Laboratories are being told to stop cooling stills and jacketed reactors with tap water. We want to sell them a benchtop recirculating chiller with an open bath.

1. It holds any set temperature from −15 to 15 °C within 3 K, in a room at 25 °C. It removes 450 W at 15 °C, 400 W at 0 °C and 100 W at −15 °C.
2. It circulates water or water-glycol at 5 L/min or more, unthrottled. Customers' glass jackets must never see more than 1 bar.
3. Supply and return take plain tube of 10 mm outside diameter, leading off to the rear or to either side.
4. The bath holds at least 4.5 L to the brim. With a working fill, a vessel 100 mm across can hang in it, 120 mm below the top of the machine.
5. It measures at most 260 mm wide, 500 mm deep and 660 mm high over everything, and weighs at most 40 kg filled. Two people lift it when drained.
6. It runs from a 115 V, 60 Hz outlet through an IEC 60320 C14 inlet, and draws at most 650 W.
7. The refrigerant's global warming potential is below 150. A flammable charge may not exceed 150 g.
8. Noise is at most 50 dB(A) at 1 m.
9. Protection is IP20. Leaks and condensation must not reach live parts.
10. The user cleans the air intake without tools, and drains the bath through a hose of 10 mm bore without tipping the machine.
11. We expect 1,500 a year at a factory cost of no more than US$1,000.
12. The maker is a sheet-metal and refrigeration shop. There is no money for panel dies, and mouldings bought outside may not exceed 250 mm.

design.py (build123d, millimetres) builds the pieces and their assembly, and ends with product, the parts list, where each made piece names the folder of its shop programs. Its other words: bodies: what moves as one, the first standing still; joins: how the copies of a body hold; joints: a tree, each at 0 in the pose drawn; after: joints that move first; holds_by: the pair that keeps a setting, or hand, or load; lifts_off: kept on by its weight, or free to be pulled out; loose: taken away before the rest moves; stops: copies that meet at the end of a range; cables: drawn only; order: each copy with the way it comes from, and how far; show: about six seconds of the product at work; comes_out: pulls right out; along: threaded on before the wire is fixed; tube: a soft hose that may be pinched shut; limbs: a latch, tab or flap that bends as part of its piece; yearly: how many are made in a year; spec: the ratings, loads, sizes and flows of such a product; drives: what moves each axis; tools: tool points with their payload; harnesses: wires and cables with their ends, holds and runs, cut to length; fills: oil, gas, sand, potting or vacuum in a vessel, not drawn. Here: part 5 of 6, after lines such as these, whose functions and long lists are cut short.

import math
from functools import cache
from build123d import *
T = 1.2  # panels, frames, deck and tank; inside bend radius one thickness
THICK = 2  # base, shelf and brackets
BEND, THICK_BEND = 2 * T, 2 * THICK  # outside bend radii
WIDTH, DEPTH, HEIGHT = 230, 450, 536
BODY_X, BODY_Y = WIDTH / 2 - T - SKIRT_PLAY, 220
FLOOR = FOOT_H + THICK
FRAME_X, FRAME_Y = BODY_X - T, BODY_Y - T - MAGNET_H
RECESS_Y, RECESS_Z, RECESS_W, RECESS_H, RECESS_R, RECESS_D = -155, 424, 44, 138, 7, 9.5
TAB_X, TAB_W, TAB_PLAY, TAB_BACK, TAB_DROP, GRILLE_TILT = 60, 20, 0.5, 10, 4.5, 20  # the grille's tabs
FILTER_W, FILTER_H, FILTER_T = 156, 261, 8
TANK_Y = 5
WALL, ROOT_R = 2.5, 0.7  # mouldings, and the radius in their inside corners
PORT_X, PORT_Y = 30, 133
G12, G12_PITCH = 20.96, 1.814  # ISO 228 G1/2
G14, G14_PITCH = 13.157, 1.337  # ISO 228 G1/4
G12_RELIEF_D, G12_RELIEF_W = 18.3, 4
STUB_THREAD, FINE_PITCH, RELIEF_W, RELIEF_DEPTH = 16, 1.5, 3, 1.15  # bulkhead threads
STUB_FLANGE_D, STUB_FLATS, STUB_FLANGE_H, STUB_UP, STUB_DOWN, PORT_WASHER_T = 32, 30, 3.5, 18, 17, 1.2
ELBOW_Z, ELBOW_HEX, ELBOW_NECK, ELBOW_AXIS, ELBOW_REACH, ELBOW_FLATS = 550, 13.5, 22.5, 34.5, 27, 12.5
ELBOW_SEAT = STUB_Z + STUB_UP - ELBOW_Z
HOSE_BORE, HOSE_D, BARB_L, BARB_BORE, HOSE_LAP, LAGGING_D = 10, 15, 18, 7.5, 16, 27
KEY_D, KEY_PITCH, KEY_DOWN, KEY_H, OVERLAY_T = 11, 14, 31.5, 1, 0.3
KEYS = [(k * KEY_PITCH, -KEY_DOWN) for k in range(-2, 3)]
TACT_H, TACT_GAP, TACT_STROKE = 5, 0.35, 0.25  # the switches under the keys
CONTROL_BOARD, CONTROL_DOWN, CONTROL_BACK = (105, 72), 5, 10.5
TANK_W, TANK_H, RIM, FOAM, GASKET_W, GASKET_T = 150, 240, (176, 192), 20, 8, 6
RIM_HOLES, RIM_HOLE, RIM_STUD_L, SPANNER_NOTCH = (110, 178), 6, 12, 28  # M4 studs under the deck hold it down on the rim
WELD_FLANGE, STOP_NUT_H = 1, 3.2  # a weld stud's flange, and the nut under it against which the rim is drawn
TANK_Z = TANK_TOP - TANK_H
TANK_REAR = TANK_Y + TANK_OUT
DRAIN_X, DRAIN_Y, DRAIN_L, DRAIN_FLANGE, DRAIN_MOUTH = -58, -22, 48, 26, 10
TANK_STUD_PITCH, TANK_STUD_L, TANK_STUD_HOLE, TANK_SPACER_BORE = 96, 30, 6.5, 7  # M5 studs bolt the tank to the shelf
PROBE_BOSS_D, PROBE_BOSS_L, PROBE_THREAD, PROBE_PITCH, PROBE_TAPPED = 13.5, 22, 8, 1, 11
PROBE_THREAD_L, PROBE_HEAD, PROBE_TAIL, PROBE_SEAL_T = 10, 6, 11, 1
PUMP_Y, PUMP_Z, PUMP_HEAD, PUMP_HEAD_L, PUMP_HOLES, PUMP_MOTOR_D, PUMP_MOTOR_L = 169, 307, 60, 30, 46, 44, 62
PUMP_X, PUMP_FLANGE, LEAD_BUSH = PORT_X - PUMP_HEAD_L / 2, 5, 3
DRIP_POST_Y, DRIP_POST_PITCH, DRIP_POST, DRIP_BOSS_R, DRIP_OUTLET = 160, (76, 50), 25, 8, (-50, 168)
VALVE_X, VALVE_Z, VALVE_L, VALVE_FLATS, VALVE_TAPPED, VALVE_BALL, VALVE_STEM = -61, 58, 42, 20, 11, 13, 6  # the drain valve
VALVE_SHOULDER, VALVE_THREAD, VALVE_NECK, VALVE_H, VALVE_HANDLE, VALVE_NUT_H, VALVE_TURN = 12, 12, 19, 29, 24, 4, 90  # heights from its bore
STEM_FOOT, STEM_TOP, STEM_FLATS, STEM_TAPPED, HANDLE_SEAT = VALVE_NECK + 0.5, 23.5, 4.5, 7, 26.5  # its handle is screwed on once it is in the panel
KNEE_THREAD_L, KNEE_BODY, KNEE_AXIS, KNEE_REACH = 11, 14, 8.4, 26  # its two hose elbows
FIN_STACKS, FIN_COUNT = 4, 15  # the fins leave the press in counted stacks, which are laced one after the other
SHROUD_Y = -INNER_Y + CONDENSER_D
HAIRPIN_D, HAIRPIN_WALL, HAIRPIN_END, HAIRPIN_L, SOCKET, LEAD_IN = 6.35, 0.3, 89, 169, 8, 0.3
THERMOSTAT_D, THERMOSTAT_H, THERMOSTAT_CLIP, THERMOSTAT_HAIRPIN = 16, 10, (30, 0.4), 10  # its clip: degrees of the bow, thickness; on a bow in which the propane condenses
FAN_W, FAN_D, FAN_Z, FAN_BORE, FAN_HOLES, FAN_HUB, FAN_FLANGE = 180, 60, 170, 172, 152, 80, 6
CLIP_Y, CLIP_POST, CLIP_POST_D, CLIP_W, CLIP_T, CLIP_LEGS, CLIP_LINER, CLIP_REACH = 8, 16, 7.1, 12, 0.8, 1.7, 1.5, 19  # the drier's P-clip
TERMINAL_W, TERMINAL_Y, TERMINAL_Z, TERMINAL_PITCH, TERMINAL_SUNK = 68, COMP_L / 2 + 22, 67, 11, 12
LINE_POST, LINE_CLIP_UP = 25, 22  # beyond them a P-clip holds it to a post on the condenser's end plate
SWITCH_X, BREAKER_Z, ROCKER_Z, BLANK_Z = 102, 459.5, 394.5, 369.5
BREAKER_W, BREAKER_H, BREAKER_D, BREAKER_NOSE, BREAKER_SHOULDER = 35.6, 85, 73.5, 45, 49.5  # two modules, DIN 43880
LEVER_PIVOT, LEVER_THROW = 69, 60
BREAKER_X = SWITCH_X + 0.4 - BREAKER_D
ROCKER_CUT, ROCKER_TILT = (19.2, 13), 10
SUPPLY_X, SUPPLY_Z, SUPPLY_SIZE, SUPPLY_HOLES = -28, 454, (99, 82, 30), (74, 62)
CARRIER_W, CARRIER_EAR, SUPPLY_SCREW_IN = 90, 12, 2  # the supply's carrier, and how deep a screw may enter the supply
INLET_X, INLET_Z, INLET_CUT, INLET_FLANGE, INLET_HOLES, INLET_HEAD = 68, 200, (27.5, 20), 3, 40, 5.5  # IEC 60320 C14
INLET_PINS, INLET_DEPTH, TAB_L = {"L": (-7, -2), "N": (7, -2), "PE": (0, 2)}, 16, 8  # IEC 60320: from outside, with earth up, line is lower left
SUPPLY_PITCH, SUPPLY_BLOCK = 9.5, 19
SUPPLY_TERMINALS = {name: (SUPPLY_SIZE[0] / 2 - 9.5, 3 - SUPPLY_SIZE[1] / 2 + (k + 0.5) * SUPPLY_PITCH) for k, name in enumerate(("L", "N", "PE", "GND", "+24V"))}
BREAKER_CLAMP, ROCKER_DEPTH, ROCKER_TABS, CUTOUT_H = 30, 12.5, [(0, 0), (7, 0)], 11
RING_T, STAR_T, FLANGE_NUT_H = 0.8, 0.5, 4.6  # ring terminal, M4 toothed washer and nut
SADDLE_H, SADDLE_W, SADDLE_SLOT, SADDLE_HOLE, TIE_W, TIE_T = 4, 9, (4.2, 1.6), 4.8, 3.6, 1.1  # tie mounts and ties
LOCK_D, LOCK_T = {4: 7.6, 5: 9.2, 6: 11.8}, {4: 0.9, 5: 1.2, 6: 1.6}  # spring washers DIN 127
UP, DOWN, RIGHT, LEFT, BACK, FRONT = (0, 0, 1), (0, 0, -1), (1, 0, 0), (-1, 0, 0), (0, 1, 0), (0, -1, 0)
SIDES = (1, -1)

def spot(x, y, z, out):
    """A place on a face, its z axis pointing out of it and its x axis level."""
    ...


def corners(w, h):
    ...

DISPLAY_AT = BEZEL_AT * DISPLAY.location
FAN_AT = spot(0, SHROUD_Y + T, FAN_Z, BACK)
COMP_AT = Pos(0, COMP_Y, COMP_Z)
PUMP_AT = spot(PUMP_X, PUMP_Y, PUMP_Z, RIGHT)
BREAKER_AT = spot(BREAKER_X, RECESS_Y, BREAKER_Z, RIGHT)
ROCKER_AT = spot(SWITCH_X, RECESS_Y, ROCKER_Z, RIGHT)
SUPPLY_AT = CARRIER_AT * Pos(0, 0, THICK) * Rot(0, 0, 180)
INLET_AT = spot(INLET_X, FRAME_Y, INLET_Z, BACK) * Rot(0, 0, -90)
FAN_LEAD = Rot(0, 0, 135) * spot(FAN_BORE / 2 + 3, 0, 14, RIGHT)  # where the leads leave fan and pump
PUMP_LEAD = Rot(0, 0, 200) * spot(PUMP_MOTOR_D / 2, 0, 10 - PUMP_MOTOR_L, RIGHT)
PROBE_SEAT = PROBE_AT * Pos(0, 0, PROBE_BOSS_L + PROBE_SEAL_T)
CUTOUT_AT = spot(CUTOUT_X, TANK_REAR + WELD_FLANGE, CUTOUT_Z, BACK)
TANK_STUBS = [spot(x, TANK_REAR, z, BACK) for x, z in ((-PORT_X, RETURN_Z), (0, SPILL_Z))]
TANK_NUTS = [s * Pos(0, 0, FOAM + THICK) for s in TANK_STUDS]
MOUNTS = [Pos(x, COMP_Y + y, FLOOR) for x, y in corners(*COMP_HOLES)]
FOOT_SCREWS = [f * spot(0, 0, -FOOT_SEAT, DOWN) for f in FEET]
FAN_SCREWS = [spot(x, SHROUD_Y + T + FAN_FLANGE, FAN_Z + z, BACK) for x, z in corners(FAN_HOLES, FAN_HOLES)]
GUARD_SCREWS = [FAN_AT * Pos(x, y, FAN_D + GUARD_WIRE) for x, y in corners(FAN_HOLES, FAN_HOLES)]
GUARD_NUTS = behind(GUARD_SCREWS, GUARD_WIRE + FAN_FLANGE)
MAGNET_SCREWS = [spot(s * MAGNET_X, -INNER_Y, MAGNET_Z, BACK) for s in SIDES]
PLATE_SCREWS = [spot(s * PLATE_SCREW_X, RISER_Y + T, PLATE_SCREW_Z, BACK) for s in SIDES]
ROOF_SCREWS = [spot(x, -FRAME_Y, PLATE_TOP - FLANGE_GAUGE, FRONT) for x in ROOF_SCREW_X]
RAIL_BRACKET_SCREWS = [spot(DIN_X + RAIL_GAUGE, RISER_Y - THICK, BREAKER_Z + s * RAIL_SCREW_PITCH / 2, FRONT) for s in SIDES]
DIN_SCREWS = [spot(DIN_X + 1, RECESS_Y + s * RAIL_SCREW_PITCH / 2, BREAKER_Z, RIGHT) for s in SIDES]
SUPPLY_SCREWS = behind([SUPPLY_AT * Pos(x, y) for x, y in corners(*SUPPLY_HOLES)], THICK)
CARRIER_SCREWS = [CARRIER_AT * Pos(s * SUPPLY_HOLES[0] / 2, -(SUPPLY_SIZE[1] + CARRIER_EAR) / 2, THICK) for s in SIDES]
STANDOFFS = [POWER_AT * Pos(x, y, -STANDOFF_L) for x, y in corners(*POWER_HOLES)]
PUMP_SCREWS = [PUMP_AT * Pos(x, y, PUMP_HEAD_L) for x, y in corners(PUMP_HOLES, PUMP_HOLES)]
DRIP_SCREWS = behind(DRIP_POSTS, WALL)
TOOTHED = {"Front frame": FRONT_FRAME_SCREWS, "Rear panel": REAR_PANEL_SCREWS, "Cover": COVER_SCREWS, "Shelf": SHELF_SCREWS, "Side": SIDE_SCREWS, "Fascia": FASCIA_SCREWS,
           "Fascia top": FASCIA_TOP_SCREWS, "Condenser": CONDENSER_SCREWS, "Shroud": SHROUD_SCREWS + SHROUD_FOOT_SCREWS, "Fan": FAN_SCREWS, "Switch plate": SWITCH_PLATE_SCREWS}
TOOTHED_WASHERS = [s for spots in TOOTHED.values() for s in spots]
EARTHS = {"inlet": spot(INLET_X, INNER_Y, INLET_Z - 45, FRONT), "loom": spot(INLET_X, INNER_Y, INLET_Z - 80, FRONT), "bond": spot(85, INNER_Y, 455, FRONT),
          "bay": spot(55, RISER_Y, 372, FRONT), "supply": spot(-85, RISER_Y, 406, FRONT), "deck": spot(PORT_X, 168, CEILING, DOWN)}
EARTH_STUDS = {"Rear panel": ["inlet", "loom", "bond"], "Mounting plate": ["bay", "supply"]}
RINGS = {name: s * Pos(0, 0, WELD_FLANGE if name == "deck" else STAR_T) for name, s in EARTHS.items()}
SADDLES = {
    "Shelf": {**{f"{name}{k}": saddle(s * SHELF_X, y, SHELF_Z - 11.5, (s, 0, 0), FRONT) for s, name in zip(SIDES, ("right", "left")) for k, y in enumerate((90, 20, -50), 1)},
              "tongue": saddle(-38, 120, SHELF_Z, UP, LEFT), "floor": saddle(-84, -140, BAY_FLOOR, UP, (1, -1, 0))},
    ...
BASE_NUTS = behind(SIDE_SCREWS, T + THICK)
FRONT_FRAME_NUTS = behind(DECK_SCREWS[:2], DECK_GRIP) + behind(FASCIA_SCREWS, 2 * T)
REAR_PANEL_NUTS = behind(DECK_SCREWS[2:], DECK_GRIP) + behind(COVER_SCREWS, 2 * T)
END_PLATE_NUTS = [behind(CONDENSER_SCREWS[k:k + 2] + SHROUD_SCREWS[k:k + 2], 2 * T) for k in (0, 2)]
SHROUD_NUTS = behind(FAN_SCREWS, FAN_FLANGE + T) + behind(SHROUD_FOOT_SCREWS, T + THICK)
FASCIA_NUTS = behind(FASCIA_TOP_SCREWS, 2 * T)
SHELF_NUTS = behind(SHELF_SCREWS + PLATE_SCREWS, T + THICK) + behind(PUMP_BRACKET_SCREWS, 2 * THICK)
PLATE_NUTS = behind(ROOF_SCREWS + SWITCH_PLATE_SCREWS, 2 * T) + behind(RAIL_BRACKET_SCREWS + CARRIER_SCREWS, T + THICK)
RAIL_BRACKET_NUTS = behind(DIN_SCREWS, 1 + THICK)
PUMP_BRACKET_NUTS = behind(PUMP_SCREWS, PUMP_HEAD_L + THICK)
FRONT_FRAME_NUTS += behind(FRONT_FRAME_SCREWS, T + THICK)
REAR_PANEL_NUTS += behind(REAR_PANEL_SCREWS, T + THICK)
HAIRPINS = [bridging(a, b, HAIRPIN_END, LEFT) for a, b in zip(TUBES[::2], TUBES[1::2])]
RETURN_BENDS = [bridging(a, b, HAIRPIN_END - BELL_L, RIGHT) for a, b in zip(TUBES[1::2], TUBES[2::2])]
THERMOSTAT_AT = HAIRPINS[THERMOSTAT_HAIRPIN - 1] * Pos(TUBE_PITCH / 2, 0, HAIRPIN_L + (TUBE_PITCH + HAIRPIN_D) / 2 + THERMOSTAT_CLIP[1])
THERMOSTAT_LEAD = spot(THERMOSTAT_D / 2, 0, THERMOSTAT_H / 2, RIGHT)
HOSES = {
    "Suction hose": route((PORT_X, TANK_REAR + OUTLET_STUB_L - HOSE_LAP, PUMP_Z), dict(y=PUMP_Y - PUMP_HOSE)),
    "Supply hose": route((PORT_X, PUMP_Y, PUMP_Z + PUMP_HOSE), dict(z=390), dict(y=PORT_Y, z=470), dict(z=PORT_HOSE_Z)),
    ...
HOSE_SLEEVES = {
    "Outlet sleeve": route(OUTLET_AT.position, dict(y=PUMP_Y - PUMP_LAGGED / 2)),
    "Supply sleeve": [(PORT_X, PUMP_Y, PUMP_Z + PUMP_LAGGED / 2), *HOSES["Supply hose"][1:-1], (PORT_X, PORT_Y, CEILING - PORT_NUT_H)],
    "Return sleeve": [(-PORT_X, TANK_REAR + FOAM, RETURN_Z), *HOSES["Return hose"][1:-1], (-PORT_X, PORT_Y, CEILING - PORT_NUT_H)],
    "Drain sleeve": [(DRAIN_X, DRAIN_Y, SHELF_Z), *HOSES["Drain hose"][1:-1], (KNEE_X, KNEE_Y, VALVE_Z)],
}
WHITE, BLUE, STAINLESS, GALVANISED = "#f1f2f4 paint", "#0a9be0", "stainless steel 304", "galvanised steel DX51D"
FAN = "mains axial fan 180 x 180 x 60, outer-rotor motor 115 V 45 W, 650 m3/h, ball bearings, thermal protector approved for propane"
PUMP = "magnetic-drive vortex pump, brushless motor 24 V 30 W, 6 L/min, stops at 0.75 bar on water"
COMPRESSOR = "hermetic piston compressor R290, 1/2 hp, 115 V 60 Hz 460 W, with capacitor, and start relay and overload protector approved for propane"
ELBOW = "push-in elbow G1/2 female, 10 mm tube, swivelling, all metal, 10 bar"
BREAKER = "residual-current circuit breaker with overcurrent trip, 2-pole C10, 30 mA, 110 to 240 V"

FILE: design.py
P_CLIP = "P-clip 19 mm, band 12 wide, rubber-lined steel, M5"
LINE_CLIP = "P-clip 6 mm, band 12 wide, rubber-lined steel, M5"
ROCKER = "snap-in rocker switch 21 x 15, white with a blue rocker, one pole, 6 A 250 V"
VALVE = "mini ball valve G1/4, female at both ends, panel neck M12 x 1, PTFE seats, 15 bar, -20 to 90 C"


def made(name, material, finish, **more):
    return {name: {"folder": name.lower().replace(" ", "_"), "material": material, "finish": finish, **more}}


def bought(name, material, finish, grams, **more):
    return {"bought": name, "material": material, "finish": finish, "grams": grams, **more}


def thread(male, d, pitch, start, end, at=(0, 0)):
    return {"male": male, "d": d, "pitch": pitch, "from": [*at, start], "to": [*at, end]}


def copies(name, count, first=1):
    return [f"{name}-{k}" for k in range(first, first + count)]


def put(names, way=None, travel=0, **more):
    return {"put": [names] if isinstance(names, str) else names, **({"from": list(way), "travel": travel} if way else {}), **more}


def fit(name, spots, travel=15, first=1):
    """The steps that put copies at these places, each along its own z axis."""
    ways = {}
    for k, s in enumerate(spots, first):
        ways.setdefault(tuple(round(v, 5) + 0 for v in Axis(s).direction), []).append(f"{name}-{k}")
    return [put(names, way, travel) for way, names in ways.items()]


def sideways(name, spots, lift, travel, first=1):
    """The same where the way along the axis is short: each copy comes in from its side of the cabinet."""
    return [put(f"{name}-{k}", path=[listed(lift * Axis(s).direction), [math.copysign(travel, s.position.X), 0, 0]]) for k, s in enumerate(spots, first)]


def group(name, *steps):
    return {"group": name, "steps": list(steps)}


SHEET_NUTS = {"Base": BASE_NUTS, "Front frame": FRONT_FRAME_NUTS, "Rear panel": REAR_PANEL_NUTS, "Shelf": SHELF_NUTS, "Pump bracket": PUMP_BRACKET_NUTS, "Shroud": SHROUD_NUTS,
              "Right end plate": END_PLATE_NUTS[0], "Left end plate": END_PLATE_NUTS[1], "Mounting plate": PLATE_NUTS, "Rail bracket": RAIL_BRACKET_NUTS, "Fascia": FASCIA_NUTS}


def nutted(sheet):
    return [put(f"{sheet}-1"), *fit(f"{sheet} nut", SHEET_NUTS[sheet], 4)]


def screwed(place, travel=15, which=slice(None)):
    """The steps that put the toothed washers of a place, and then its screws."""
    spots = TOOTHED[place][which]
    return [*fit("Toothed washer", spots, travel, TOOTHED_WASHERS.index(spots[0]) + 1), *fit(f"{place} screw", spots, travel, TOOTHED[place].index(spots[0]) + 1)]


def saddled(sheet):
    return fit(f"{sheet} tie mount", SADDLES[sheet].values(), 8)


def earthed(*names, side=None):
    """The steps that close these earth points over their ring terminals, if need be through an open side of the cabinet."""
    def way_in(name):
        out = Axis(EARTHS[name]).direction
        return [listed(45 * out), listed(100 * Vector(side))] if side else [listed(12 * out)]

    return [put(f"Earth nut-{list(EARTHS).index(name) + 1}", path=way_in(name)) for name in names]


def listed(vector):
    return [round(v, 3) + 0 for v in vector]


def wire_end(copy, by, place, **more):
    """A wire's end at a place, leaving along that place's z axis."""
    return {"on": copy, "by": by, "at": listed(place.position), "out": listed(Axis(place).direction), **more}


def ring(name, out):
    stud = "Deck earth stud-1" if name == "deck" else f"Earth stud-{list(EARTHS).index(name) + 1}"
    return wire_end(stud, "ring M4", RINGS[name], row=listed(Axis(EARTHS[name]).direction)) | {"out": out}


def inlet_tab(pin):
    return wire_end("Mains inlet-1", "spade 6.3", INLET_AT * spot(*INLET_PINS[pin], -INLET_DEPTH - TAB_L, DOWN))


def compressor_tab(k):
    return wire_end("Terminal box-1", "spade 6.3", COMP_AT * spot(TERMINAL_W / 2 - TERMINAL_SUNK, TERMINAL_Y, TERMINAL_Z + k * TERMINAL_PITCH, RIGHT), row=BACK)


def breaker_clamp(pole, end):
    return wire_end("Breaker-1", "ferrule", BREAKER_AT * spot(pole * BREAKER_W / 4, end * BREAKER_H / 2, BREAKER_CLAMP, (0, end, 0)))


def supply_screw(name):
    return wire_end("Power supply-1", "fork M3", SUPPLY_AT * spot(*SUPPLY_TERMINALS[name], SUPPLY_BLOCK, RIGHT), row=FRONT)


def plug(board, ref, **more):
    return {"board": f"{board} board-1", "ref": ref, **more}


def ties(bundle, *names):
    """Cable ties on these mounts, round a bundle of that diameter."""
    return {name: {"tie": f"{sheet} tie mount-{k}", "at": listed((s * Pos(0, 0, SADDLE_H + bundle / 2)).position), "along": listed(s.x_axis.direction)}
            for sheet, saddles in SADDLES.items() for k, (name, s) in enumerate(saddles.items(), 1) if name in names}


def covered(cover, *via):
    return {"via": list(via), "cover": cover}


STUBS = ["Outlet stub-1", *copies("Tank stub", len(TANK_STUBS))]
HOSE_ENDS = ["Outlet stub-1", "Pump head-1", "Pump head-1", "Port stub-1", "Tank stub-1", "Port stub-2", "Tank stub-2", "Port tray-1", "Drain boss-1", "Drain elbow-1", "Drip tray-1"]
CAPILLARY_TIES = {"Coil tie-1": "Capillary damper-1", **dict(zip(copies("Riser tie", 2), copies("Capillary cushion", 2)))}
# The refrigerant's way, from the compressor back to it
CIRCUIT = ["Compressor-1", "Discharge line-1", *[name for k in range(1, len(HAIRPINS) + 1) for name in (f"Hairpin-{k}", f"Return bend-{k}")][:-1],
           "Liquid line-1", "Drier-1", "Capillary-1", "Reducer-1", "Evaporator-1", "Accumulator-1", "Suction line-1", "Compressor-1", "Charging tube-1"]
GRILLE_HINGE = {"at": [0, BEND - BODY_Y, FLOOR + BEND], "axis": RIGHT}
FACING, BACKING = tuple(Axis(DISPLAY_AT).direction), tuple(-Axis(DISPLAY_AT).direction)
KEY_WEB = KEY_D / 2 + 1  # from a key's middle to where its web bends
KEY_TILT = round(math.degrees((TACT_GAP + TACT_STROKE) / KEY_WEB))
CONTROL_NETS = ["+5V", "GND", "PUMP_ON", "COND_COOL", "FAN_ON", "COMP_ON", "PUMP_RUN", "PUMP_AMPS"]  # between the two boards, from pin 1 on
ELBOW_MOUTHS = [[s * PORT_X, PORT_Y + ELBOW_REACH, ELBOW_Z + ELBOW_AXIS] for s in SIDES]

product = {
    "name": "benchtop recirculating chiller",
    "yearly": 1500,
    "pieces": {
        **made("Base", "steel DC01", WHITE),
        **made("Front frame", "steel DC01", WHITE),
        **made("Rear panel", "steel DC01", WHITE),
        **made("Service cover", "steel DC01", WHITE),
        **made("Shelf", GALVANISED, "zinc steel"),
        **made("Shelf beam", GALVANISED, "zinc steel"),
        **made("Right panel", "steel DC01", WHITE),
        **made("Left panel", "steel DC01", WHITE),
        **made("Recess collar", "steel DC01", WHITE),
        **made("Fascia", "steel DC01", f"{BLUE} paint"),
        **made("Grille", "steel DC01", WHITE),
        **made("Filter rail", "steel DC01", WHITE),
        **made("Deck", STAINLESS, "stainless steel"),
        "Deck screw": bought("countersunk screw ISO 7046 M4 x 8, cross recess, stainless A2", STAINLESS, "stainless steel", 0.8, threads=[thread(True, 4, 0.7, -2, -8)]),
        "Air filter": bought("washable air filter 156 x 261 x 8, nylon mesh in a frame welded from cut strip", "PP", "black plastic", 55),
        "Foot": bought("rubber foot 28 x 25 with a moulded-in steel washer, screw hole M5, 21 kg", "rubber", "black rubber", 17),
        "Magnet": bought("pot magnet 16 x 11.5 with an M3 bush, ferrite, 18 N", "steel", "zinc steel", 7, threads=[thread(False, 3, 0.5, 0, 6)]),

        **made("Lid plate", STAINLESS, "stainless steel"),
        **made("Lid plug", "PP", "white plastic"),
        **made("Lid cover", "ABS", "#2a2a2e plastic"),
        **made("Lid handle", "PA6-GF30", "#1e1e22 plastic"),
        **made("Port tray", "ABS", "#1e1e22 plastic"),
        **made("Port stub", STAINLESS, "stainless steel", threads=[thread(True, G12, G12_PITCH, STUB_FLANGE_H + G12_RELIEF_W, STUB_UP), thread(True, STUB_THREAD, FINE_PITCH, -RELIEF_W, -STUB_DOWN)]),
        "Port washer": bought("silicone sealing washer 16 x 31 x 1.2", "silicone", "white rubber", 0.8),
        "Port cuff": bought("closed-cell foam pipe insulation for 27 mm, 6 thick, 14 long", "foam", "black foam", 0.4),
        "Thread tape": bought("PTFE thread tape", "PTFE", "white plastic", 0.2),
        "Elbow nut": bought(ELBOW, "brass", "nickel", 36, threads=[thread(False, G12, G12_PITCH, 0, ELBOW_SEAT)]),
        "Elbow body": bought(ELBOW, "brass", "nickel", 42),

        **made("Bezel", "ABS V0", f"{BLUE} plastic"),
        **made("Overlay", "PET", "#eef1f6 plastic"),
        **made("Keypad", "silicone", "#1485cf plastic"),
        **made("Control board", "FR4", "green plastic"),
        **made("Bezel clamp", "stainless spring steel 301", "stainless steel", flexible=True),
        "Display": bought("segment LCD 69 x 48 on pins, 3.3 V, with a blue LED backlight of 60 mA", "glass", "#7f9cf5 plastic", 28),

        **made("Tank wall", STAINLESS, "stainless steel"),
        **made("Tank back", STAINLESS, "stainless steel"),
        **made("Tank rim", STAINLESS, "stainless steel"),
        **made("Tank gasket", "foam", "black foam"),  # soft closed-cell EPDM sponge
        **made("Evaporator", STAINLESS, "stainless steel"),
        **made("Coil strap", STAINLESS, "stainless steel"),
        **made("Drain boss", STAINLESS, "stainless steel"),
        **made("Tank stub", STAINLESS, "stainless steel"),
        **made("Outlet stub", STAINLESS, "stainless steel"),
        **made("Probe boss", STAINLESS, "stainless steel", threads=[thread(False, PROBE_THREAD, PROBE_PITCH, PROBE_BOSS_L, PROBE_BOSS_L - PROBE_TAPPED)]),
        **made("Jacket front", "foam", "black foam"),
        **made("Jacket back", "foam", "black foam"),
        **made("Jacket side", "foam", "black foam"),
        **made("Jacket floor", "foam", "black foam"),
        **made("Cutout plug", "foam", "black foam"),
        "Tank stud": bought("weld stud M5 x 30, ISO 13918 PT, stainless A2", STAINLESS, "stainless steel", 4, threads=[thread(True, 5, 0.8, 2, TANK_STUD_L)]),
        "Rim stud": bought("weld stud M4 x 12, ISO 13918 PT, stainless A2", STAINLESS, "stainless steel", 1.2, threads=[thread(True, 4, 0.7, WELD_FLANGE, RIM_STUD_L)]),
        "Rim nut": bought("serrated flange nut M4, stainless A2", STAINLESS, "stainless steel", 1.5, threads=[thread(False, 4, 0.7, 0, FLANGE_NUT_H)]),
        "Rim wrap": bought("self-adhesive closed-cell foam insulating tape, 3 thick, in layers", "foam", "black foam", 0.3),
        "Tank spacer": bought("nylon spacer sleeve 7 x 14 x 20", "pa66", "white plastic", 2.6),
        "Probe wrap": bought("self-adhesive closed-cell foam insulating tape, 3 thick, in layers", "foam", "black foam", 0.3),
        "Probe": bought("Pt100 screw-in temperature sensor 3 x 60, M8 x 1", STAINLESS, "stainless steel", 14, threads=[thread(True, PROBE_THREAD, PROBE_PITCH, 0, -PROBE_THREAD_L)]),
        "Probe seal": bought("flat sealing ring DIN 7603 8 x 11.5 x 1, copper, for M8", "copper, annealed", "copper", 0.45),
        "Cutout pad": bought("heat-conducting silicone pad 17 x 1.2, self-adhesive", "silicone", "grey rubber", 0.7),
        "Cutout": bought("bimetal disc thermostat, 50 C, opens when hot, 10 A, epoxy-sealed with leads", "bakelite", "black plastic", 5),
        "Cutout stud": bought("weld stud M3 x 8, ISO 13918 PT, stainless A2", STAINLESS, "stainless steel", 0.4, threads=[thread(True, 3, 0.5, 2, 8)]),

        **made("Pump bracket", GALVANISED, "zinc steel"),
        **made("Drip tray", "ABS V0", "black plastic"),
        **made("Pump pad", "foam", "black foam"),
        "Pump lagging": bought("self-adhesive closed-cell foam insulating tape, 6 thick", "foam", "black foam", 2.5),
        "Pump head": bought(PUMP, "PPS-GF40", "#3a3530 plastic", 135),
        "Pump motor": bought(PUMP, "PPS-GF40", "black plastic", 390),
        "Pump impeller": bought(PUMP, "PPS-GF40", "#b9a47c plastic", 60),
        "Drain valve": bought(VALVE, "brass", "nickel", 85, threads=[thread(True, VALVE_THREAD, 1, VALVE_SHOULDER, VALVE_NECK), *[
            {"male": False, "d": G14, "pitch": G14_PITCH, "from": [s * VALVE_L / 2, 0, 0], "to": [s * (VALVE_L / 2 - VALVE_TAPPED), 0, 0]} for s in SIDES]]),
        "Drain ball": bought(VALVE, "brass", "chrome", 9, threads=[thread(False, 3, 0.5, STEM_TOP, STEM_TOP - STEM_TAPPED)]),
        "Drain handle": bought("T handle 24 long, supplied loose with the drain valve", "aluminium", "black paint", 4),
        "Drain nut": bought("thin panel nut M12x1, hexagon 17, 4 thick, brass", "brass", "nickel", 4.5, threads=[thread(False, VALVE_THREAD, 1, 0, VALVE_NUT_H)]),
        "Drain elbow": bought("elbow hose barb fitting R1/4, hose 10 mm, brass", "brass", "brass", 33.8, threads=[thread(True, G14, G14_PITCH, 0, -KNEE_THREAD_L) | {"taper": "1:16"}]),

        **{name: {"bought": f"braided silicone hose 10 x 15, {name.split()[0].lower()} length", "material": "silicone", "finish": "#e6e2d8 rubber", "tube": HOSE_D} for name in HOSES if name != "Spill hose"},
        "Spill hose": {"bought": "moulded silicone hose elbow 90 degrees, 10 x 15, legs cut to length", "material": "silicone", "finish": "#e6e2d8 rubber", "tube": HOSE_D},
        "Hose clip": bought("stepless ear hose clip 15.7, stainless", STAINLESS, "stainless steel", 2),

        **made("Fin stack", "aluminium 1050-H14", "aluminium"),
        **made("Right end plate", GALVANISED, "zinc steel"),
        **made("Left end plate", GALVANISED, "zinc steel"),
        **made("Shroud", GALVANISED, "zinc steel"),
        **made("Condenser air strip", "foam", "black foam"),
        **made("Hairpin", "copper", "copper", set=True),
        **made("Return bend", "copper", "copper"),
        **made("Discharge line", "copper", "copper"),
        **made("Liquid line", "copper", "copper"),
        **made("Capillary", "copper", "copper"),
        **made("Reducer", "copper", "copper"),
        **made("Suction line", "copper", "copper"),
        **made("Charging tube", "copper", "copper", set=True),
        "Drier": bought("spun copper filter drier 19 x 100, 15 g of molecular sieve", "copper", "copper", 48),
        "Drier clip": bought(P_CLIP, "steel", "zinc steel", 7, flexible=True),
        "Drier clip liner": bought(P_CLIP, "rubber EPDM", "black rubber", 2),
        "Discharge clip": bought(LINE_CLIP, "steel", "zinc steel", 4.4, flexible=True),
        "Discharge clip liner": bought(LINE_CLIP, "rubber EPDM", "black rubber", 0.7),
        "Accumulator": bought("spun copper suction accumulator 40 x 173, 150 cm3, side inlet for 8 mm, 3/8 standpipe with oil hole, 30 bar", "copper", "copper", 209),
        "Capillary damper": bought("butyl damping tape 25 x 2.5, self-adhesive", "rubber", "black rubber", 6),
        "Capillary cushion": bought("butyl damping tape 25 x 2.5, self-adhesive, two turns", "rubber", "black rubber", 3.5),
        "Capillary sleeve": bought("self-adhesive closed-cell foam insulating tape, wound in layers to 9 thick", "foam", "black foam", 1.5),
        "Coil tie": bought("cable tie 3.6 x 200, nylon, 180 N", "pa66", "black plastic", 0.6, flexible=True),
        "Riser tie": bought("cable tie 3.6 x 140, nylon, 180 N", "pa66", "black plastic", 0.4, flexible=True),
        "Condenser thermostat": bought("bimetal thermostat on a spring clip for 1/4 tube, 65 C, opens when hot, epoxy-sealed with leads", "bakelite", "black plastic", 4),
        "Suction sleeve": bought("closed-cell foam pipe insulation for 3/8 tube, 10 thick", "foam", "black foam", 18),
        "Inlet sleeve": bought("closed-cell foam pipe insulation for 8 mm tube, 13 thick, half shell", "foam", "black foam", 1.5),
        "Tail sleeve": bought("closed-cell foam pipe insulation for 8 mm tube, 13 thick, short half shell", "foam", "black foam", 1.2),
        "Accumulator lagging": bought("self-adhesive closed-cell foam insulating tape, wound in layers to 13 thick", "foam", "black foam", 24),
        **{name: bought(f"closed-cell foam pipe insulation for 15 mm, 6 thick, {name.split()[0].lower()} length", "foam", "black foam", grams) for name, grams in zip(HOSE_SLEEVES, (1, 4, 4.5, 7.5))},
        "Fan frame": bought(FAN, "die-cast aluminium", "black paint", 1050),
        "Fan guard": bought("welded wire finger guard for a 180 fan", "steel", "nickel", 58),
        "Fan rotor": bought(FAN, "steel hub with pa6 blades", "dark grey plastic", 450),
        "Compressor": bought(COMPRESSOR, "steel", "black paint", 10400),
        "Terminal box": bought(COMPRESSOR, "PA6-GF30 V0", "black plastic", 180),
        "Compressor grommet": bought("compressor mounting grommet 32 x 24", "rubber NR", "black rubber", 12),
        "Compressor sleeve": bought("flanged sleeve for a compressor grommet, 6.4 x 9.5 x 26, flange 13", "steel", "zinc steel", 8.6),

        **made("Mounting plate", GALVANISED, "zinc steel"),
        **made("Supply carrier", GALVANISED, "zinc steel"),
        **made("Switch plate", "steel DC01", WHITE),
        **made("Rail bracket", GALVANISED, "zinc steel"),
        **made("Power board", "FR4", "green plastic"),
        "DIN rail": bought("top-hat rail 35 x 7.5, IEC 60715, 48 long", "steel", "zinc steel", 16),
        "Breaker": bought(BREAKER, "PA6-GF30 V0", "#e9e9e6 plastic", 190),
        "Breaker lever": bought(BREAKER, "PA6-GF30 V0", "black plastic", 5),
        "Rocker housing": bought(ROCKER, "pa66", "white plastic", 2.8),
        "Rocker": bought(ROCKER, "pa66", f"{BLUE} plastic", 0.9),
        "Port blank": bought("snap-in blanking plug for a nine-way D cut-out", "PA6", "light grey plastic", 1),
        "Power supply": bought("enclosed power supply 24 V 50 W, 2.2 A, 99 x 82 x 30", "aluminium", "aluminium", 230, threads=[thread(False, 3, 0.5, 0, SUPPLY_SCREW_IN, at) for at in corners(*SUPPLY_HOLES)]),
        "Mains inlet": bought("IEC appliance inlet C14, 10 A, screwed, 6.3 mm tabs", "pa6", "black plastic", 11),
        "Mains inlet screw": bought("countersunk screw ISO 7046 M3 x 8, cross recess", "steel", "zinc steel", 0.4, threads=[thread(True, 3, 0.5, -2, -8)]),

        **{f"{sheet} nut": {"bought": "CLINCH M4"} for sheet in SHEET_NUTS},
        **{f"{place} screw": {"bought": "ISO7045 M4x8"} for place in ("Front frame", "Rear panel", "Cover", "Shelf", "Fascia", "Pump bracket", "Drip tray", "Condenser", "Shroud", "Mounting plate")},
        **{f"{place} screw": {"bought": "ISO7045 M4x6"} for place in ("Switch plate", "Rail bracket", "DIN rail", "Supply carrier")},
        **{name: {"bought": size} for name, size in {
            "Foot nut": "CLINCH M5", "Foot screw": "ISO7045 M5x12", "Magnet screw": "ISO7045 M3x6", "Pump screw": "ISO7045 M4x35",
            "Pump washer": "DIN137 M4", "Side screw": "ISO4017 M4x8", "Fascia top screw": "ISO4017 M4x8", "Beam stud": "STUD M4x10",
            "Fan screw": "ISO4017 M4x12", "Fan guard screw": "ISO7045 M4x16", "Fan guard nut": "ISO10511 M4", "Compressor nut": "CLINCH M6", "Compressor bolt": "ISO4017 M6x40",
            "Control board screw": "TAPPING 2.9x9.5", "Bezel screw": "TAPPING 2.9x9.5", "Mains inlet nut": "CLINCH M3",
            "Power supply screw": "ISO7045 M3x4", "Standoff": "STANDOFF M3x10", "Power board screw": "ISO7045 M3x6",
            "Drier post": "STANDOFF M5x16", "Drier clip screw": "ISO4017 M5x12", "Discharge post": "STANDOFF M5x25", "Discharge clip screw": "ISO7045 M5x12",
            "Earth stud": "STUD M4x10", "Drip tray post": "STANDOFF M4x25", "Drip tray washer": "DIN137 M4", "Drain handle screw": "ISO7045 M3x8"}.items()},
        **{name: {"bought": size, "material": STAINLESS, "finish": "stainless steel"} for name, size in {  # these stand in vapour or dew
            "Handle screw": "TAPPING 2.9x25", "Port nut": "ISO4035 M16x1.5", "Tank washer": "ISO7089 M5", "Tank nut": "ISO7040 M5", "Rim stop nut": "ISO4032 M4",
            "Cutout washer": "ISO7089 M3", "Cutout nut": "ISO4032 M3"}.items()},
        **{f"{place} lock washer": bought(f"spring lock washer M{d}, DIN 127 B, {d + 0.1} x {LOCK_D[d]} x {LOCK_T[d]}", "steel", "zinc steel", grams)
           for place, d, grams in (("Pump bracket", 4, 0.2), ("Drier clip", 5, 0.4), ("Discharge clip", 5, 0.4), ("Compressor", 6, 0.9))},
        **{f"{place} nut": bought("serrated flange nut M4, class 8, zinc plated", "steel", "zinc steel", 1.5, threads=[thread(False, 4, 0.7, 0, FLANGE_NUT_H)]) for place in ("Earth", "Beam")},
        **{f"{sheet} tie mount": bought(f"push-in cable tie mount, nylon, for a 4.8 hole in {THICK if sheet == 'Shelf' else T} mm sheet", "pa66", "white plastic", 0.5) for sheet in SADDLES},
        **{name: bought("toothed lock washer M4, DIN 6797 A, 4.3 x 8 x 0.5", "steel", "zinc steel", 0.1) for name in ("Earth star washer", "Toothed washer")},
        "Deck earth stud": bought("weld stud M4 x 10, ISO 13918 PT, stainless A2", STAINLESS, "stainless steel", 1, threads=[thread(True, 4, 0.7, 2, 10)]),
        "Compressor washer": bought("large or penny washer M6, 20 x 1.5, zinc steel", "steel", "zinc steel", 3.3),
    },
    "bodies": {
        "cabinet": ["Base-1"],
        "fan": ["Fan rotor-1"],
        "impeller": ["Pump impeller-1"],
        "lid": ["Lid plate-1", "Lid plug-1", "Lid cover-1", "Lid handle-1", *copies("Handle screw", 2)],
        "grille": ["Grille-1", *copies("Filter rail", 2)],
        "filter": ["Air filter-1"],
        "outlet elbow": ["Elbow body-1"],
        "inlet elbow": ["Elbow body-2"],
        "breaker lever": ["Breaker lever-1"],
        "rocker": ["Rocker-1"],
        "drain handle": ["Drain ball-1", "Drain handle-1", "Drain handle screw-1"],
    },
    "joins": [
        # Nuts, studs and posts are clinched: the sheet flows into a knurl and a groove, which aren't drawn
        *[[nut, f"{sheet}-1", "press"] for sheet, spots in SHEET_NUTS.items() for nut in copies(f"{sheet} nut", len(spots))],
        *[[nut, "Base-1", "press"] for nut in copies("Foot nut", 4) + copies("Compressor nut", 4)],
        *[[standoff, "Mounting plate-1", "press"] for standoff in copies("Standoff", 4)],
        *[[f"Earth stud-{list(EARTHS).index(name) + 1}", f"{sheet}-1", "press"] for sheet, names in EARTH_STUDS.items() for name in names],
        *[[stud, "Shelf-1", "press"] for stud in copies("Beam stud", 4)],
        *[[nut, "Rear panel-1", "press"] for nut in copies("Mains inlet nut", 2)],
        ["Drier post-1", "Base-1", "press"],
        ["Discharge post-1", "Right end plate-1", "press"],
        *[[post, "Shelf-1", "press"] for post in copies("Drip tray post", 4)],
        *[[stud, "Deck-1", "weld"] for stud in ("Deck earth stud-1", *copies("Rim stud", 4))],
        *[[wrap, f"Jacket {side}-1", "glue"] for side, first in (("front", 1), ("back", 3)) for wrap in copies("Rim wrap", 2, first)],
        ["Drier clip liner-1", "Drier-1", "clamp"],
        ["Discharge clip liner-1", "Discharge line-1", "clamp"],
        *[[wrap, "Capillary-1", "glue"] for wrap in (*CAPILLARY_TIES.values(), "Capillary sleeve-1")],
        *[[tie, name, "tie"] for k, (tie, wrap) in enumerate(CAPILLARY_TIES.items(), 1) for name in (wrap, f"Rear panel tie mount-{k}")],
        ["Condenser thermostat-1", f"Hairpin-{THERMOSTAT_HAIRPIN}", "snap"],
        *[[foam, "Jacket back-1", "glue"] for foam in (*copies("Inlet sleeve", 2), *copies("Tail sleeve", 2), "Outlet sleeve-1", "Return sleeve-1", "Probe wrap-1", "Cutout plug-1")],
        *[["Accumulator lagging-1", name, "glue"] for name in ("Accumulator-1", *copies("Tail sleeve", 2), "Suction sleeve-1")],
        *[[cuff, "Deck-1", "glue"] for cuff in copies("Port cuff", 2)],
        ["Drain sleeve-1", "Jacket floor-1", "glue"],
        *[[mount, f"{sheet}-1", "snap"] for sheet, saddles in SADDLES.items() for mount in copies(f"{sheet} tie mount", len(saddles))],
        *[[half, "Right panel-1", "weld"] for half in copies("Recess collar", 2)],
        *[[rail, "Grille-1", "weld"] for rail in copies("Filter rail", 2)],
        ["Overlay-1", "Bezel-1", "glue"],
        ["Display-1", "Control board-1", "solder"],
        *[[name, "Tank back-1", "weld"] for name in ("Tank wall-1", "Tank rim-1", "Evaporator-1", "Drain boss-1", "Probe boss-1", *STUBS, *copies("Cutout stud", 2), *copies("Tank stud", 4))],
        *[[name, "Tank wall-1", "weld"] for name in ("Tank rim-1", "Coil strap-1")],
        ["Coil strap-1", "Evaporator-1", "weld"],  # one tack on the second turn
        *[[name, "Tank wall-1", "glue"] for name in ("Jacket front-1", *copies("Jacket side", 2))],
        *[[name, "Tank back-1", "glue"] for name in ("Jacket back-1", "Jacket floor-1", "Cutout pad-1")],
        ["Tank gasket-1", "Tank rim-1", "glue"],
        ["Condenser air strip-1", "Base-1", "glue"],
        ["Condenser air strip-2", "Shelf-1", "glue"],
        *[[name, "Pump head-1", "glue"] for name in ("Pump lagging-1", "Pump pad-1")],
        *[[tube, name, "crimp"] for tube in copies("Hairpin", len(HAIRPINS)) for name in (*copies("Fin stack", FIN_STACKS), "Right end plate-1", "Left end plate-1")],  # not crimped from outside, but expanded from within
        *[[a, b, "solder"] for a, b in zip(CIRCUIT, CIRCUIT[1:])],  # brazed by torch with silver alloy, not soft-soldered
        *[[f"Hose clip-{k + 1}", f"{list(HOSES)[k // 2]}-1", "clamp"] for k in range(len(HOSE_ENDS))],
        *[[f"{list(HOSES)[k // 2]}-1", tail, "press"] for k, tail in enumerate(HOSE_ENDS)],  # stretched over a barb
        *[[f"Thread tape-{k}", f"Port stub-{k}", "tie"] for k in (1, 2)],  # wound into the thread; only what shows of it is drawn
        ["Breaker-1", "DIN rail-1", "snap"],
        ["Rocker housing-1", "Switch plate-1", "snap"],
        ["Port blank-1", "Switch plate-1", "snap"],
    ],
    "joints": [
        {"name": "fan", "type": "hinge", "on": "cabinet", "moves": "fan", "at": [0, SHROUD_Y + FAN_D / 2, FAN_Z], "axis": BACK},
        {"name": "pump", "type": "hinge", "on": "cabinet", "moves": "impeller", "at": [PUMP_X, PUMP_Y, PUMP_Z], "axis": RIGHT},
        {"name": "lid", "type": "slide", "on": "cabinet", "moves": "lid", "at": [0, TANK_Y, HEIGHT], "axis": UP, "range": [0, 120], "loose": True},
        # The grille has neither hinge nor stay: it stands on two tabs, and a hand tips it forward and lifts it out
        {"name": "grille", "type": "hinge", "on": "cabinet", "moves": "grille", **GRILLE_HINGE, "range": [0, GRILLE_TILT], "lifts_off": True, "holds_by": ["Magnet-1", "Grille-1"]},
        {"name": "filter", "type": "slide", "on": "grille", "moves": "filter", "at": [0, T + FILTER_T / 2 - BODY_Y, FLOOR + FILTER_H / 2], "axis": UP, "range": [0, FILTER_H], "comes_out": True, "holds_by": "hand", "after": {"grille": GRILLE_TILT}},
        *[{"name": name, "type": "hinge", "on": "cabinet", "moves": name, "at": [s * PORT_X, PORT_Y, ELBOW_Z + ELBOW_HEX], "axis": UP} for s, name in zip(SIDES, ("outlet elbow", "inlet elbow"))],
        {"name": "breaker", "type": "hinge", "on": "cabinet", "moves": "breaker lever", "at": [BREAKER_X + LEVER_PIVOT, RECESS_Y, BREAKER_Z], "axis": BACK, "range": [0, LEVER_THROW], "holds_by": ["Breaker-1", "Breaker lever-1"]},
        {"name": "pump switch", "type": "hinge", "on": "cabinet", "moves": "rocker", "at": [SWITCH_X + 1, RECESS_Y, ROCKER_Z], "axis": UP, "range": [0, 2 * ROCKER_TILT], "holds_by": ["Rocker housing-1", "Rocker-1"]},
        {"name": "drain", "type": "hinge", "on": "cabinet", "moves": "drain handle", "at": [VALVE_X, FRAME_Y, VALVE_Z], "axis": BACK, "range": [0, VALVE_TURN], "holds_by": ["Drain valve-1", "Drain ball-1"]},
    ],
    "limbs": [{"name": f"{name} key", "of": "Keypad-1", "box": [[x - KEY_PITCH / 2 + 1, -KEY_WEB, TACT_H - CONTROL_BACK], [x + KEY_PITCH / 2 - 1, KEY_WEB, KEY_H + 0.2]],
               "at": listed((DISPLAY_AT * Pos(x, y + KEY_WEB, -WALL)).position), "axis": RIGHT, "range": [0, KEY_TILT]}
              for name, (x, y) in zip(("settings", "shift", "down", "up", "run"), KEYS)],
    "stops": [
        {"joint": "grille", "at": 0, "between": ["Grille-1", "Magnet-1"]},
        {"joint": "grille", "at": GRILLE_TILT, "between": ["Grille-1", "Base-1"]},
        {"joint": "filter", "at": 0, "between": ["Air filter-1", "Grille-1"]},
    ],
    "drives": [
        {"joint": "fan", "by": ["Fan frame-1", "Fan rotor-1"], "rated": 0.06, "peak": 0.09, "speed": 2600 * 6, "brake": False},
        {"joint": "pump", "by": ["Pump motor-1", "Pump impeller-1"], "rated": 0.055, "peak": 0.11, "speed": 3600 * 6, "brake": False},
    ],
    "tools": [{"on": "Tank back-1", "at": [0, TANK_Y, TANK_Z], "payload_kg": 5}],
    "fills": [{"in": "Tank wall-1", "of": "water", "litres": 4}],  # with glycol for work below 5 C; the 90 g of R290 aren't listed
    # Mains, 115 V 60 Hz 6 A: C14 inlet, mains loom, two-pole 10 A residual-current breaker, breaker lead, J1 of the power board.
    #   Compressor, 5 A: relay K1, J2, mains loom, tabs of the terminal box, overload protector.
    #   Fan, 0.4 A: fuse F1, relay K2, J3, its own leads in the mains loom.
    #   Power supply, 0.6 A: fuse F1, J4, supply loom.
    #   Earth: from the inlet to a stud of its own; from further studs to compressor, mounting plate, fan, power supply and deck.
    #     Frame, screwed panels and switch plate take it through their toothed washers; the loose grille has none, and earthed metal lies between it and all that is live.
    # 24 V 2.2 A: power supply, supply loom, J5 and fuse F2 of the power board.
    #   Pump, 1.3 A: J7, rocker lead, rocker; J8, signal loom, 50 C cut-out on the tank; J6, signal loom. A hot tank stops the pump, and the cooling runs on.
    #     It returns through switch Q3 and shunt R10. Without liquid it draws under 0.5 A: after 5 s of that the controller opens Q3, stops the cooling and sounds, until the rocker is set again.
    #   Coil of K1, 0.04 A: J10, signal loom, 65 C thermostat on the condenser. It stops the compressor at 23 bar, and the fan runs on.
    #   Coil of K2, 0.01 A: on the board.
    # 5 V 0.1 A: converter on the power board, J9, signal loom, J1 of the control board; the same plugs carry three switching signals, two states and the pump's current.
    #   Pt100 probe: its own screened cable in the signal loom, to J2 of the control board.
    "harnesses": [
        {"name": "Breaker lead", "after": "Breaker-1",
         "ends": {"live": breaker_clamp(-1, -1), "neutral": breaker_clamp(1, -1), "board": plug("Power", "J1", keyed="white housing")},
         "runs": [["live", 95, "board"], ["neutral", 90, "board"]],
         "wires": [["AC_L", "live.1", "board.1", "AWG16 black", 6], ["AC_N", "neutral.1", "board.2", "AWG16 white", 6]]},
        {"name": "Rocker lead", "after": "Switch plate screw-2",
         "ends": {"board": plug("Power", "J7"),
                  **{name: wire_end("Rocker housing-1", "spade 4.8", ROCKER_AT * spot(x, y, -ROCKER_DEPTH - TAB_L, DOWN), row=UP) for name, (x, y) in zip(("feed", "pump"), ROCKER_TABS)}},
         "holds": {"fork": {"at": [30, -168, 378], "along": LEFT}},
         "runs": [["feed", 47, "fork"], ["pump", 50, "fork"], covered("sleeve", "fork", 95, "board")],
         "wires": [["+24V", "board.1", "feed.1", "AWG22 600 V red", 1.3], ["+24V_ROCKER", "pump.1", "board.3", "AWG22 600 V orange", 1.3]]},
        {"name": "Supply loom", "after": "Breaker-1",
         "ends": {"board": plug("Power", "J4", keyed="yellow housing"), "live": supply_screw("L"), "neutral": supply_screw("N")},
         "holds": ties(5, "roof"),
         "runs": [covered("sleeve", "board", 150, [10, -142, 420], [-5, -145, 480], "roof"), ["roof", 70, [-85, -135, 492], "live"], ["roof", 75, [-85, -135, 483], "neutral"]],
         "wires": [["AC_FUSED", "board.1", "live.1", "AWG18 black", 0.6], ["AC_N", "board.2", "neutral.1", "AWG18 white", 0.6]]},
        {"name": "24 V lead", "after": "Breaker-1",
         "ends": {"board": plug("Power", "J5"), "plus": supply_screw("+24V"), "minus": supply_screw("GND")},
         "runs": [["plus", 85, [-85, -132, 430], "board"], ["minus", 105, [-90, -136, 435], "board"]],
         "wires": [["+24V_IN", "plus.1", "board.1", "AWG20 600 V red", 1.5], ["GND", "minus.1", "board.2", "AWG20 600 V blue", 1.5]]},
        {"name": "Supply earth", "after": "Breaker-1",
         "ends": {"supply": supply_screw("PE"), "stud": ring("supply", UP)},
         "runs": [["stud", 80, [-87, -112, 432], [-99, -122, 452], "supply"]],
         "wires": [["PE", "stud.1", "supply.1", "AWG18 green-yellow"]]},
        {"name": "Inlet earth", "after": "Shelf screw-4",
         "ends": {"inlet": inlet_tab("PE"), "stud": ring("inlet", UP)},
         "runs": [["inlet", 75, [INLET_X, 162, 185], "stud"]],
         "wires": [["PE", "inlet.1", "stud.1", "AWG16 green-yellow"]]},
        {"name": "Mains loom", "after": "Shelf screw-4",
         "ends": {"in_l": inlet_tab("L"), "in_n": inlet_tab("N"), "rear": ring("loom", LEFT), "bay": ring("bay", DOWN),
                  "comp_l": compressor_tab(1), "comp_n": compressor_tab(0), "comp_pe": compressor_tab(-1), "breaker_l": breaker_clamp(-1, 1), "breaker_n": breaker_clamp(1, 1),
                  "fan": wire_end("Fan frame-1", "lead", FAN_AT * FAN_LEAD * Pos(0, 0, LEAD_BUSH)),
                  "comp_plug": plug("Power", "J2", keyed="red housing"), "fan_plug": plug("Power", "J3", keyed="blue housing")},
         "holds": {**ties(9, "right1", "right2", "right3", "entry"), **ties(6, "lower", "upper"),
                   "box": {"at": [54, 166, 140], "along": UP}, "back": {"at": [78, 140, 180], "along": [0.7, -0.6, -0.3]}},  # under the drip tray; the loom sags before it, and the wires rise from it to the inlet
         "runs": [["comp_l", 31, "box"], ["comp_n", 42, "box"], ["comp_pe", 53, "box"], ["rear", 75, "box"], covered("sleeve", "box", 70, [58, 158, 176], "back"),
                  ["in_l", 58, "back"], ["in_n", 50, "back"],
                  covered("sleeve", "back", 135, [98, 122, 174], [104, 116, 225], "right1", 75, "right2", 75, "right3", 125, [105, -85, 285], [104, -104, 318], "entry"),
                  covered("sleeve", "fan", 130, [88, -104, 268], [101, -112, 305], "entry"),
                  ["entry", 80, [45, -135, 330], "comp_plug"], ["entry", 90, [45, -132, 355], "fan_plug"], ["entry", 44, "bay"],
                  covered("sleeve", "entry", 90, [58, -115, 348], "lower", 90, "upper"), ["upper", 100, [62, -135, 525], "breaker_l"], ["upper", 75, [62, -125, 519], "breaker_n"]],
         "wires": [["LINE", "in_l.1", "breaker_l.1", "AWG16 black", 6], ["NEUTRAL", "in_n.1", "breaker_n.1", "AWG16 white", 6],
                   ["AC_COMP", "comp_plug.1", "comp_l.1", "AWG16 brown", 5], ["AC_N", "comp_plug.2", "comp_n.1", "AWG16 grey", 5], ["PE", "rear.1", "comp_pe.1", "AWG16 green-yellow"],
                   ["AC_FAN", "fan_plug.1", "fan.1", "AWG20 black", 0.4], ["AC_N", "fan_plug.2", "fan.2", "AWG20 white", 0.4], ["PE", "bay.1", "fan.3", "AWG20 green-yellow"],
                   ["PE", "rear.1", "bay.1", "AWG16 green-yellow"]]},
        {"name": "Signal loom", "after": "Shelf screw-4",
         "ends": {"pump": wire_end("Pump motor-1", "lead", PUMP_AT * PUMP_LEAD * Pos(0, 0, LEAD_BUSH)), "probe": wire_end("Probe-1", "lead", PROBE_SEAT * Pos(0, 0, PROBE_TAIL)),
                  "cutout": wire_end("Cutout-1", "lead", CUTOUT_AT * Pos(0, 0, CUTOUT_H)), "condenser": wire_end("Condenser thermostat-1", "lead", THERMOSTAT_AT * THERMOSTAT_LEAD * Pos(0, 0, LEAD_BUSH)),
                  "pump_plug": plug("Power", "J6"), "cut_plug": plug("Power", "J8"), "condenser_plug": plug("Power", "J10"), "power": plug("Power", "J9"), "control": plug("Control", "J1"), "pt100": plug("Control", "J2")},
         "holds": {**ties(6.5, "tongue", "left1", "left2", "left3", "floor", "front"), "jacket": {"by": "tape", "on": "Jacket back-1", "at": [-5, TANK_REAR + FOAM + 1.5, 380], "along": DOWN}},
         "runs": [["cutout", 65, "jacket"], ["jacket", 135, [-14, 108, 340], [-8, 112, 295], "tongue"], ["probe", 100, [2, 132, 305], "tongue"], ["pump", 50, [-25, 130, 286], "tongue"],
                  covered("spiral", "tongue", 100, [-90, 120, 268], "left1", 73, "left2", 73, "left3", 130, [-104, -85, 285], [-103, -115, 318], "floor", 105, "front"),
                  ["floor", 90, "pump_plug"], ["floor", 70, "cut_plug"], ["condenser", 80, [-105, -145, 310], [-100, -130, 322], "floor"], ["floor", 60, "condenser_plug"],
                  ["power", 105, "front"], ["front", 150, "control"], ["front", 125, "pt100"]],
         "wires": [["+24V_PUMP", "pump_plug.1", "pump.1", "AWG22 red", 1.3], ["PUMP_RETURN", "pump_plug.2", "pump.2", "AWG22 blue", 1.3],
                   ["+24V_PUMP", "cutout.1", "cut_plug.1", "AWG22 violet", 1.3], ["+24V_ROCKER", "cut_plug.4", "cutout.2", "AWG22 violet", 1.3],
                   ["+24V_COIL", "condenser.1", "condenser_plug.1", "AWG22 grey", 0.04], ["+24V", "condenser_plug.5", "condenser.2", "AWG22 grey", 0.04],
                   *[[net, f"power.{k}", f"control.{k}", f"AWG24 {colour}", 0.1] for k, (net, colour) in enumerate(zip(CONTROL_NETS, ("red", "blue", "orange", "violet", "yellow", "brown", "white", "grey")), 1)]],
         "cables": [{"kind": "3x0.14 screened PTFE cable", "d": 2.8, "from": "probe", "to": "pt100",
                     "cores": [["RTD_FORCE", "1", "1", "red", 0.005], ["RTD_SENSE", "2", "2", "red", 0.005], ["RTD_RETURN", "3", "3", "white", 0.005]]}]},
        {"name": "Deck earth", "after": "Drain hose-1",
         "ends": {"deck": ring("deck", RIGHT), "stud": ring("bond", UP)},
         "runs": [["deck", 105, [75, 178, 510], "stud"]],
         "wires": [["PE", "deck.1", "stud.1", "AWG16 green-yellow"]]},
    ],
    "order": [
        *nutted("Base"),
        put(copies("Foot nut", 4), UP, 4),
        put(copies("Compressor nut", 4), DOWN, 4),
        put("Drier post-1", DOWN, CLIP_POST + 4),
        put(copies("Foot", 4), DOWN, 10),
        *fit("Foot screw", FOOT_SCREWS, 35),
        group("front frame", *nutted("Front frame"), put(copies("Magnet", 2), FRONT, 10), *fit("Magnet screw", MAGNET_SCREWS)),
        put("@front frame", UP, 30),
        *screwed("Front frame"),

        put("Condenser air strip-1", UP, 30),
        group("right end plate", *nutted("Right end plate"), put("Discharge post-1", LEFT, LINE_POST + 4)),
        group("left end plate", *nutted("Left end plate")),
        group("condenser", put("@left end plate"), put(copies("Hairpin", len(HAIRPINS)), LEFT, HAIRPIN_L + 20), *[put(stack, RIGHT, HAIRPIN_L + 5) for stack in copies("Fin stack", FIN_STACKS)],
              put("@right end plate", RIGHT, 20), put(copies("Return bend", len(RETURN_BENDS)), RIGHT, 25), put("Liquid line-1", RIGHT, 25)),  # the hairpins are expanded and belled before the bends go in
        put("@condenser", path=[[0, 10, 0], [0, 0, 20], [0, 40, 0]]),
        *screwed("Condenser"),
        group("fan", *nutted("Shroud"), put(["Fan frame-1", "Fan rotor-1"], BACK, 30),
              *sideways("Toothed washer", FAN_SCREWS, 15, 30, TOOTHED_WASHERS.index(FAN_SCREWS[0]) + 1), *sideways("Fan screw", FAN_SCREWS, 15, 30),
              put("Fan guard-1", BACK, 10), *fit("Fan guard screw", GUARD_SCREWS, 20), *sideways("Fan guard nut", GUARD_NUTS, 15, 30)),
        put("@fan", BACK, 30),
        *screwed("Shroud"),
        group("compressor", put(["Compressor-1", "Terminal box-1"]), put(copies("Compressor grommet", 4), DOWN, 15), put(copies("Compressor sleeve", 4), DOWN, 30)),
        put("@compressor", UP, 300),
        *sideways("Compressor washer", MOUNTS, 5, 70),
        *sideways("Compressor lock washer", MOUNTS, 5, 70),
        put(copies("Compressor bolt", 4), UP, 45),
        put("Discharge line-1", RIGHT, 80),
        put("Charging tube-1", RIGHT, 40),  # still open
        put("Condenser thermostat-1", LEFT, 25),
        put("Drier-1", BACK, 20),

        group("shelf", *nutted("Shelf"), put(copies("Beam stud", 4), UP, 15), put("Shelf beam-1", DOWN, 25), put(copies("Beam nut", 4), DOWN, 25),
              *saddled("Shelf"), put("Condenser air strip-2", DOWN, 20),
              put(copies("Drip tray post", 4), UP, DRIP_POST + 4), put("Drip tray-1", DOWN, 20), *fit("Drip tray washer", DRIP_SCREWS), *fit("Drip tray screw", DRIP_SCREWS, 20)),
        put("@shelf", UP, 260),
        *screwed("Shelf", which=slice(2)),
        *saddled("Front frame"),
        group("rail", *nutted("Rail bracket"), put("DIN rail-1", RIGHT, 30), *fit("DIN rail screw", DIN_SCREWS)),
        group("supply", put("Supply carrier-1"), put("Power supply-1", FRONT, 20), *fit("Power supply screw", SUPPLY_SCREWS)),
        group("electrics", *nutted("Mounting plate"), *saddled("Mounting plate"), put(copies("Standoff", 4) + copies("Earth stud", 2, 4), BACK, 15), put(copies("Earth star washer", 2, 4), FRONT, 15),
              put("@supply", FRONT, 20), *fit("Supply carrier screw", CARRIER_SCREWS),
              put("Power board-1", FRONT, 20), *fit("Power board screw", STANDOFFS),
              put("@rail", FRONT, 20), *fit("Rail bracket screw", RAIL_BRACKET_SCREWS), put(["Breaker-1", "Breaker lever-1"], RIGHT, 70), *earthed("supply")),
        put("@electrics", UP, 260),
        *fit("Mounting plate screw", PLATE_SCREWS + ROOF_SCREWS),

        group("tank back", put("Tank back-1"), put("Drain boss-1", UP, DRAIN_L + 5), put([*STUBS, "Probe boss-1", *copies("Cutout stud", 2)], BACK, 10), put(copies("Tank stud", 4), DOWN, 10)),

        group("tank", put("Tank wall-1"), put("Coil strap-1", BACK, 20), put("Evaporator-1", UP, TANK_H), put("@tank back", BACK, 170), put("Tank rim-1", UP, 10), put("Reducer-1", BACK, 15),
              put("Tank gasket-1", UP, 10), put("Jacket floor-1", DOWN, DRAIN_L), put(copies("Tank spacer", 4), DOWN, TANK_STUD_L + 5), put("Suction hose-1", BACK, 20), put("Hose clip-1", BACK, 55),
              put("Jacket side-1", RIGHT, 25), put("Jacket side-2", LEFT, 25), put("Jacket front-1", FRONT, 25), put("Jacket back-1", BACK, 75),
              put("Probe seal-1", BACK, 10), put("Probe-1", BACK, 65), put("Cutout pad-1", BACK, 25), put("Cutout-1", BACK, 25), put(copies("Cutout washer", 2), BACK, 25), put(copies("Cutout nut", 2), BACK, 25),
              put("Cutout plug-1", BACK, 15), put("Probe wrap-1", in_place="wound")),
        put("@tank", UP, 300),
        *sideways("Tank washer", TANK_NUTS, 30, 70),
        *sideways("Tank nut", TANK_NUTS, 30, 70),
        group("suction line", put("Accumulator-1"), put("Suction line-1", DOWN, 15)),
        put("@suction line", BACK, 50),
        put("Capillary-1", BACK, 35),  # brazed behind a heat shield; the circuit is tested, evacuated and charged, and the charging tube pinched and brazed shut
        put(["Drier clip liner-1", "Drier clip-1"], in_place="opened"),
        *[put(f"Drier clip {name}-1", path=[[0, 0, 40], [50, 0, 0]]) for name in ("lock washer", "screw")],
        put(["Discharge clip liner-1", "Discharge clip-1"], in_place="opened"),
        *[put(f"Discharge clip {name}-1", RIGHT, 25) for name in ("lock washer", "screw")],
        put("Suction sleeve-1", in_place="opened"),  # slit, and glued shut again; the seam isn't drawn
        put(["Inlet sleeve-1", "Tail sleeve-1"], LEFT, 20),
        put(["Inlet sleeve-2", "Tail sleeve-2"], RIGHT, 20),
        put(["Accumulator lagging-1", "Capillary sleeve-1", *CAPILLARY_TIES.values()], in_place="wound"),
        put("Hose clip-2", BACK, 90),
        put("Outlet sleeve-1", BACK, 90),  # pushed back while the pump's clip is pinched
        group("pump", *nutted("Pump bracket"), put(["Pump head-1", "Pump motor-1", "Pump impeller-1"], RIGHT, 65), *fit("Pump washer", PUMP_SCREWS), *fit("Pump screw", PUMP_SCREWS, 38),
              put("Pump lagging-1", in_place="wound"), put("Pump pad-1", RIGHT, 15)),
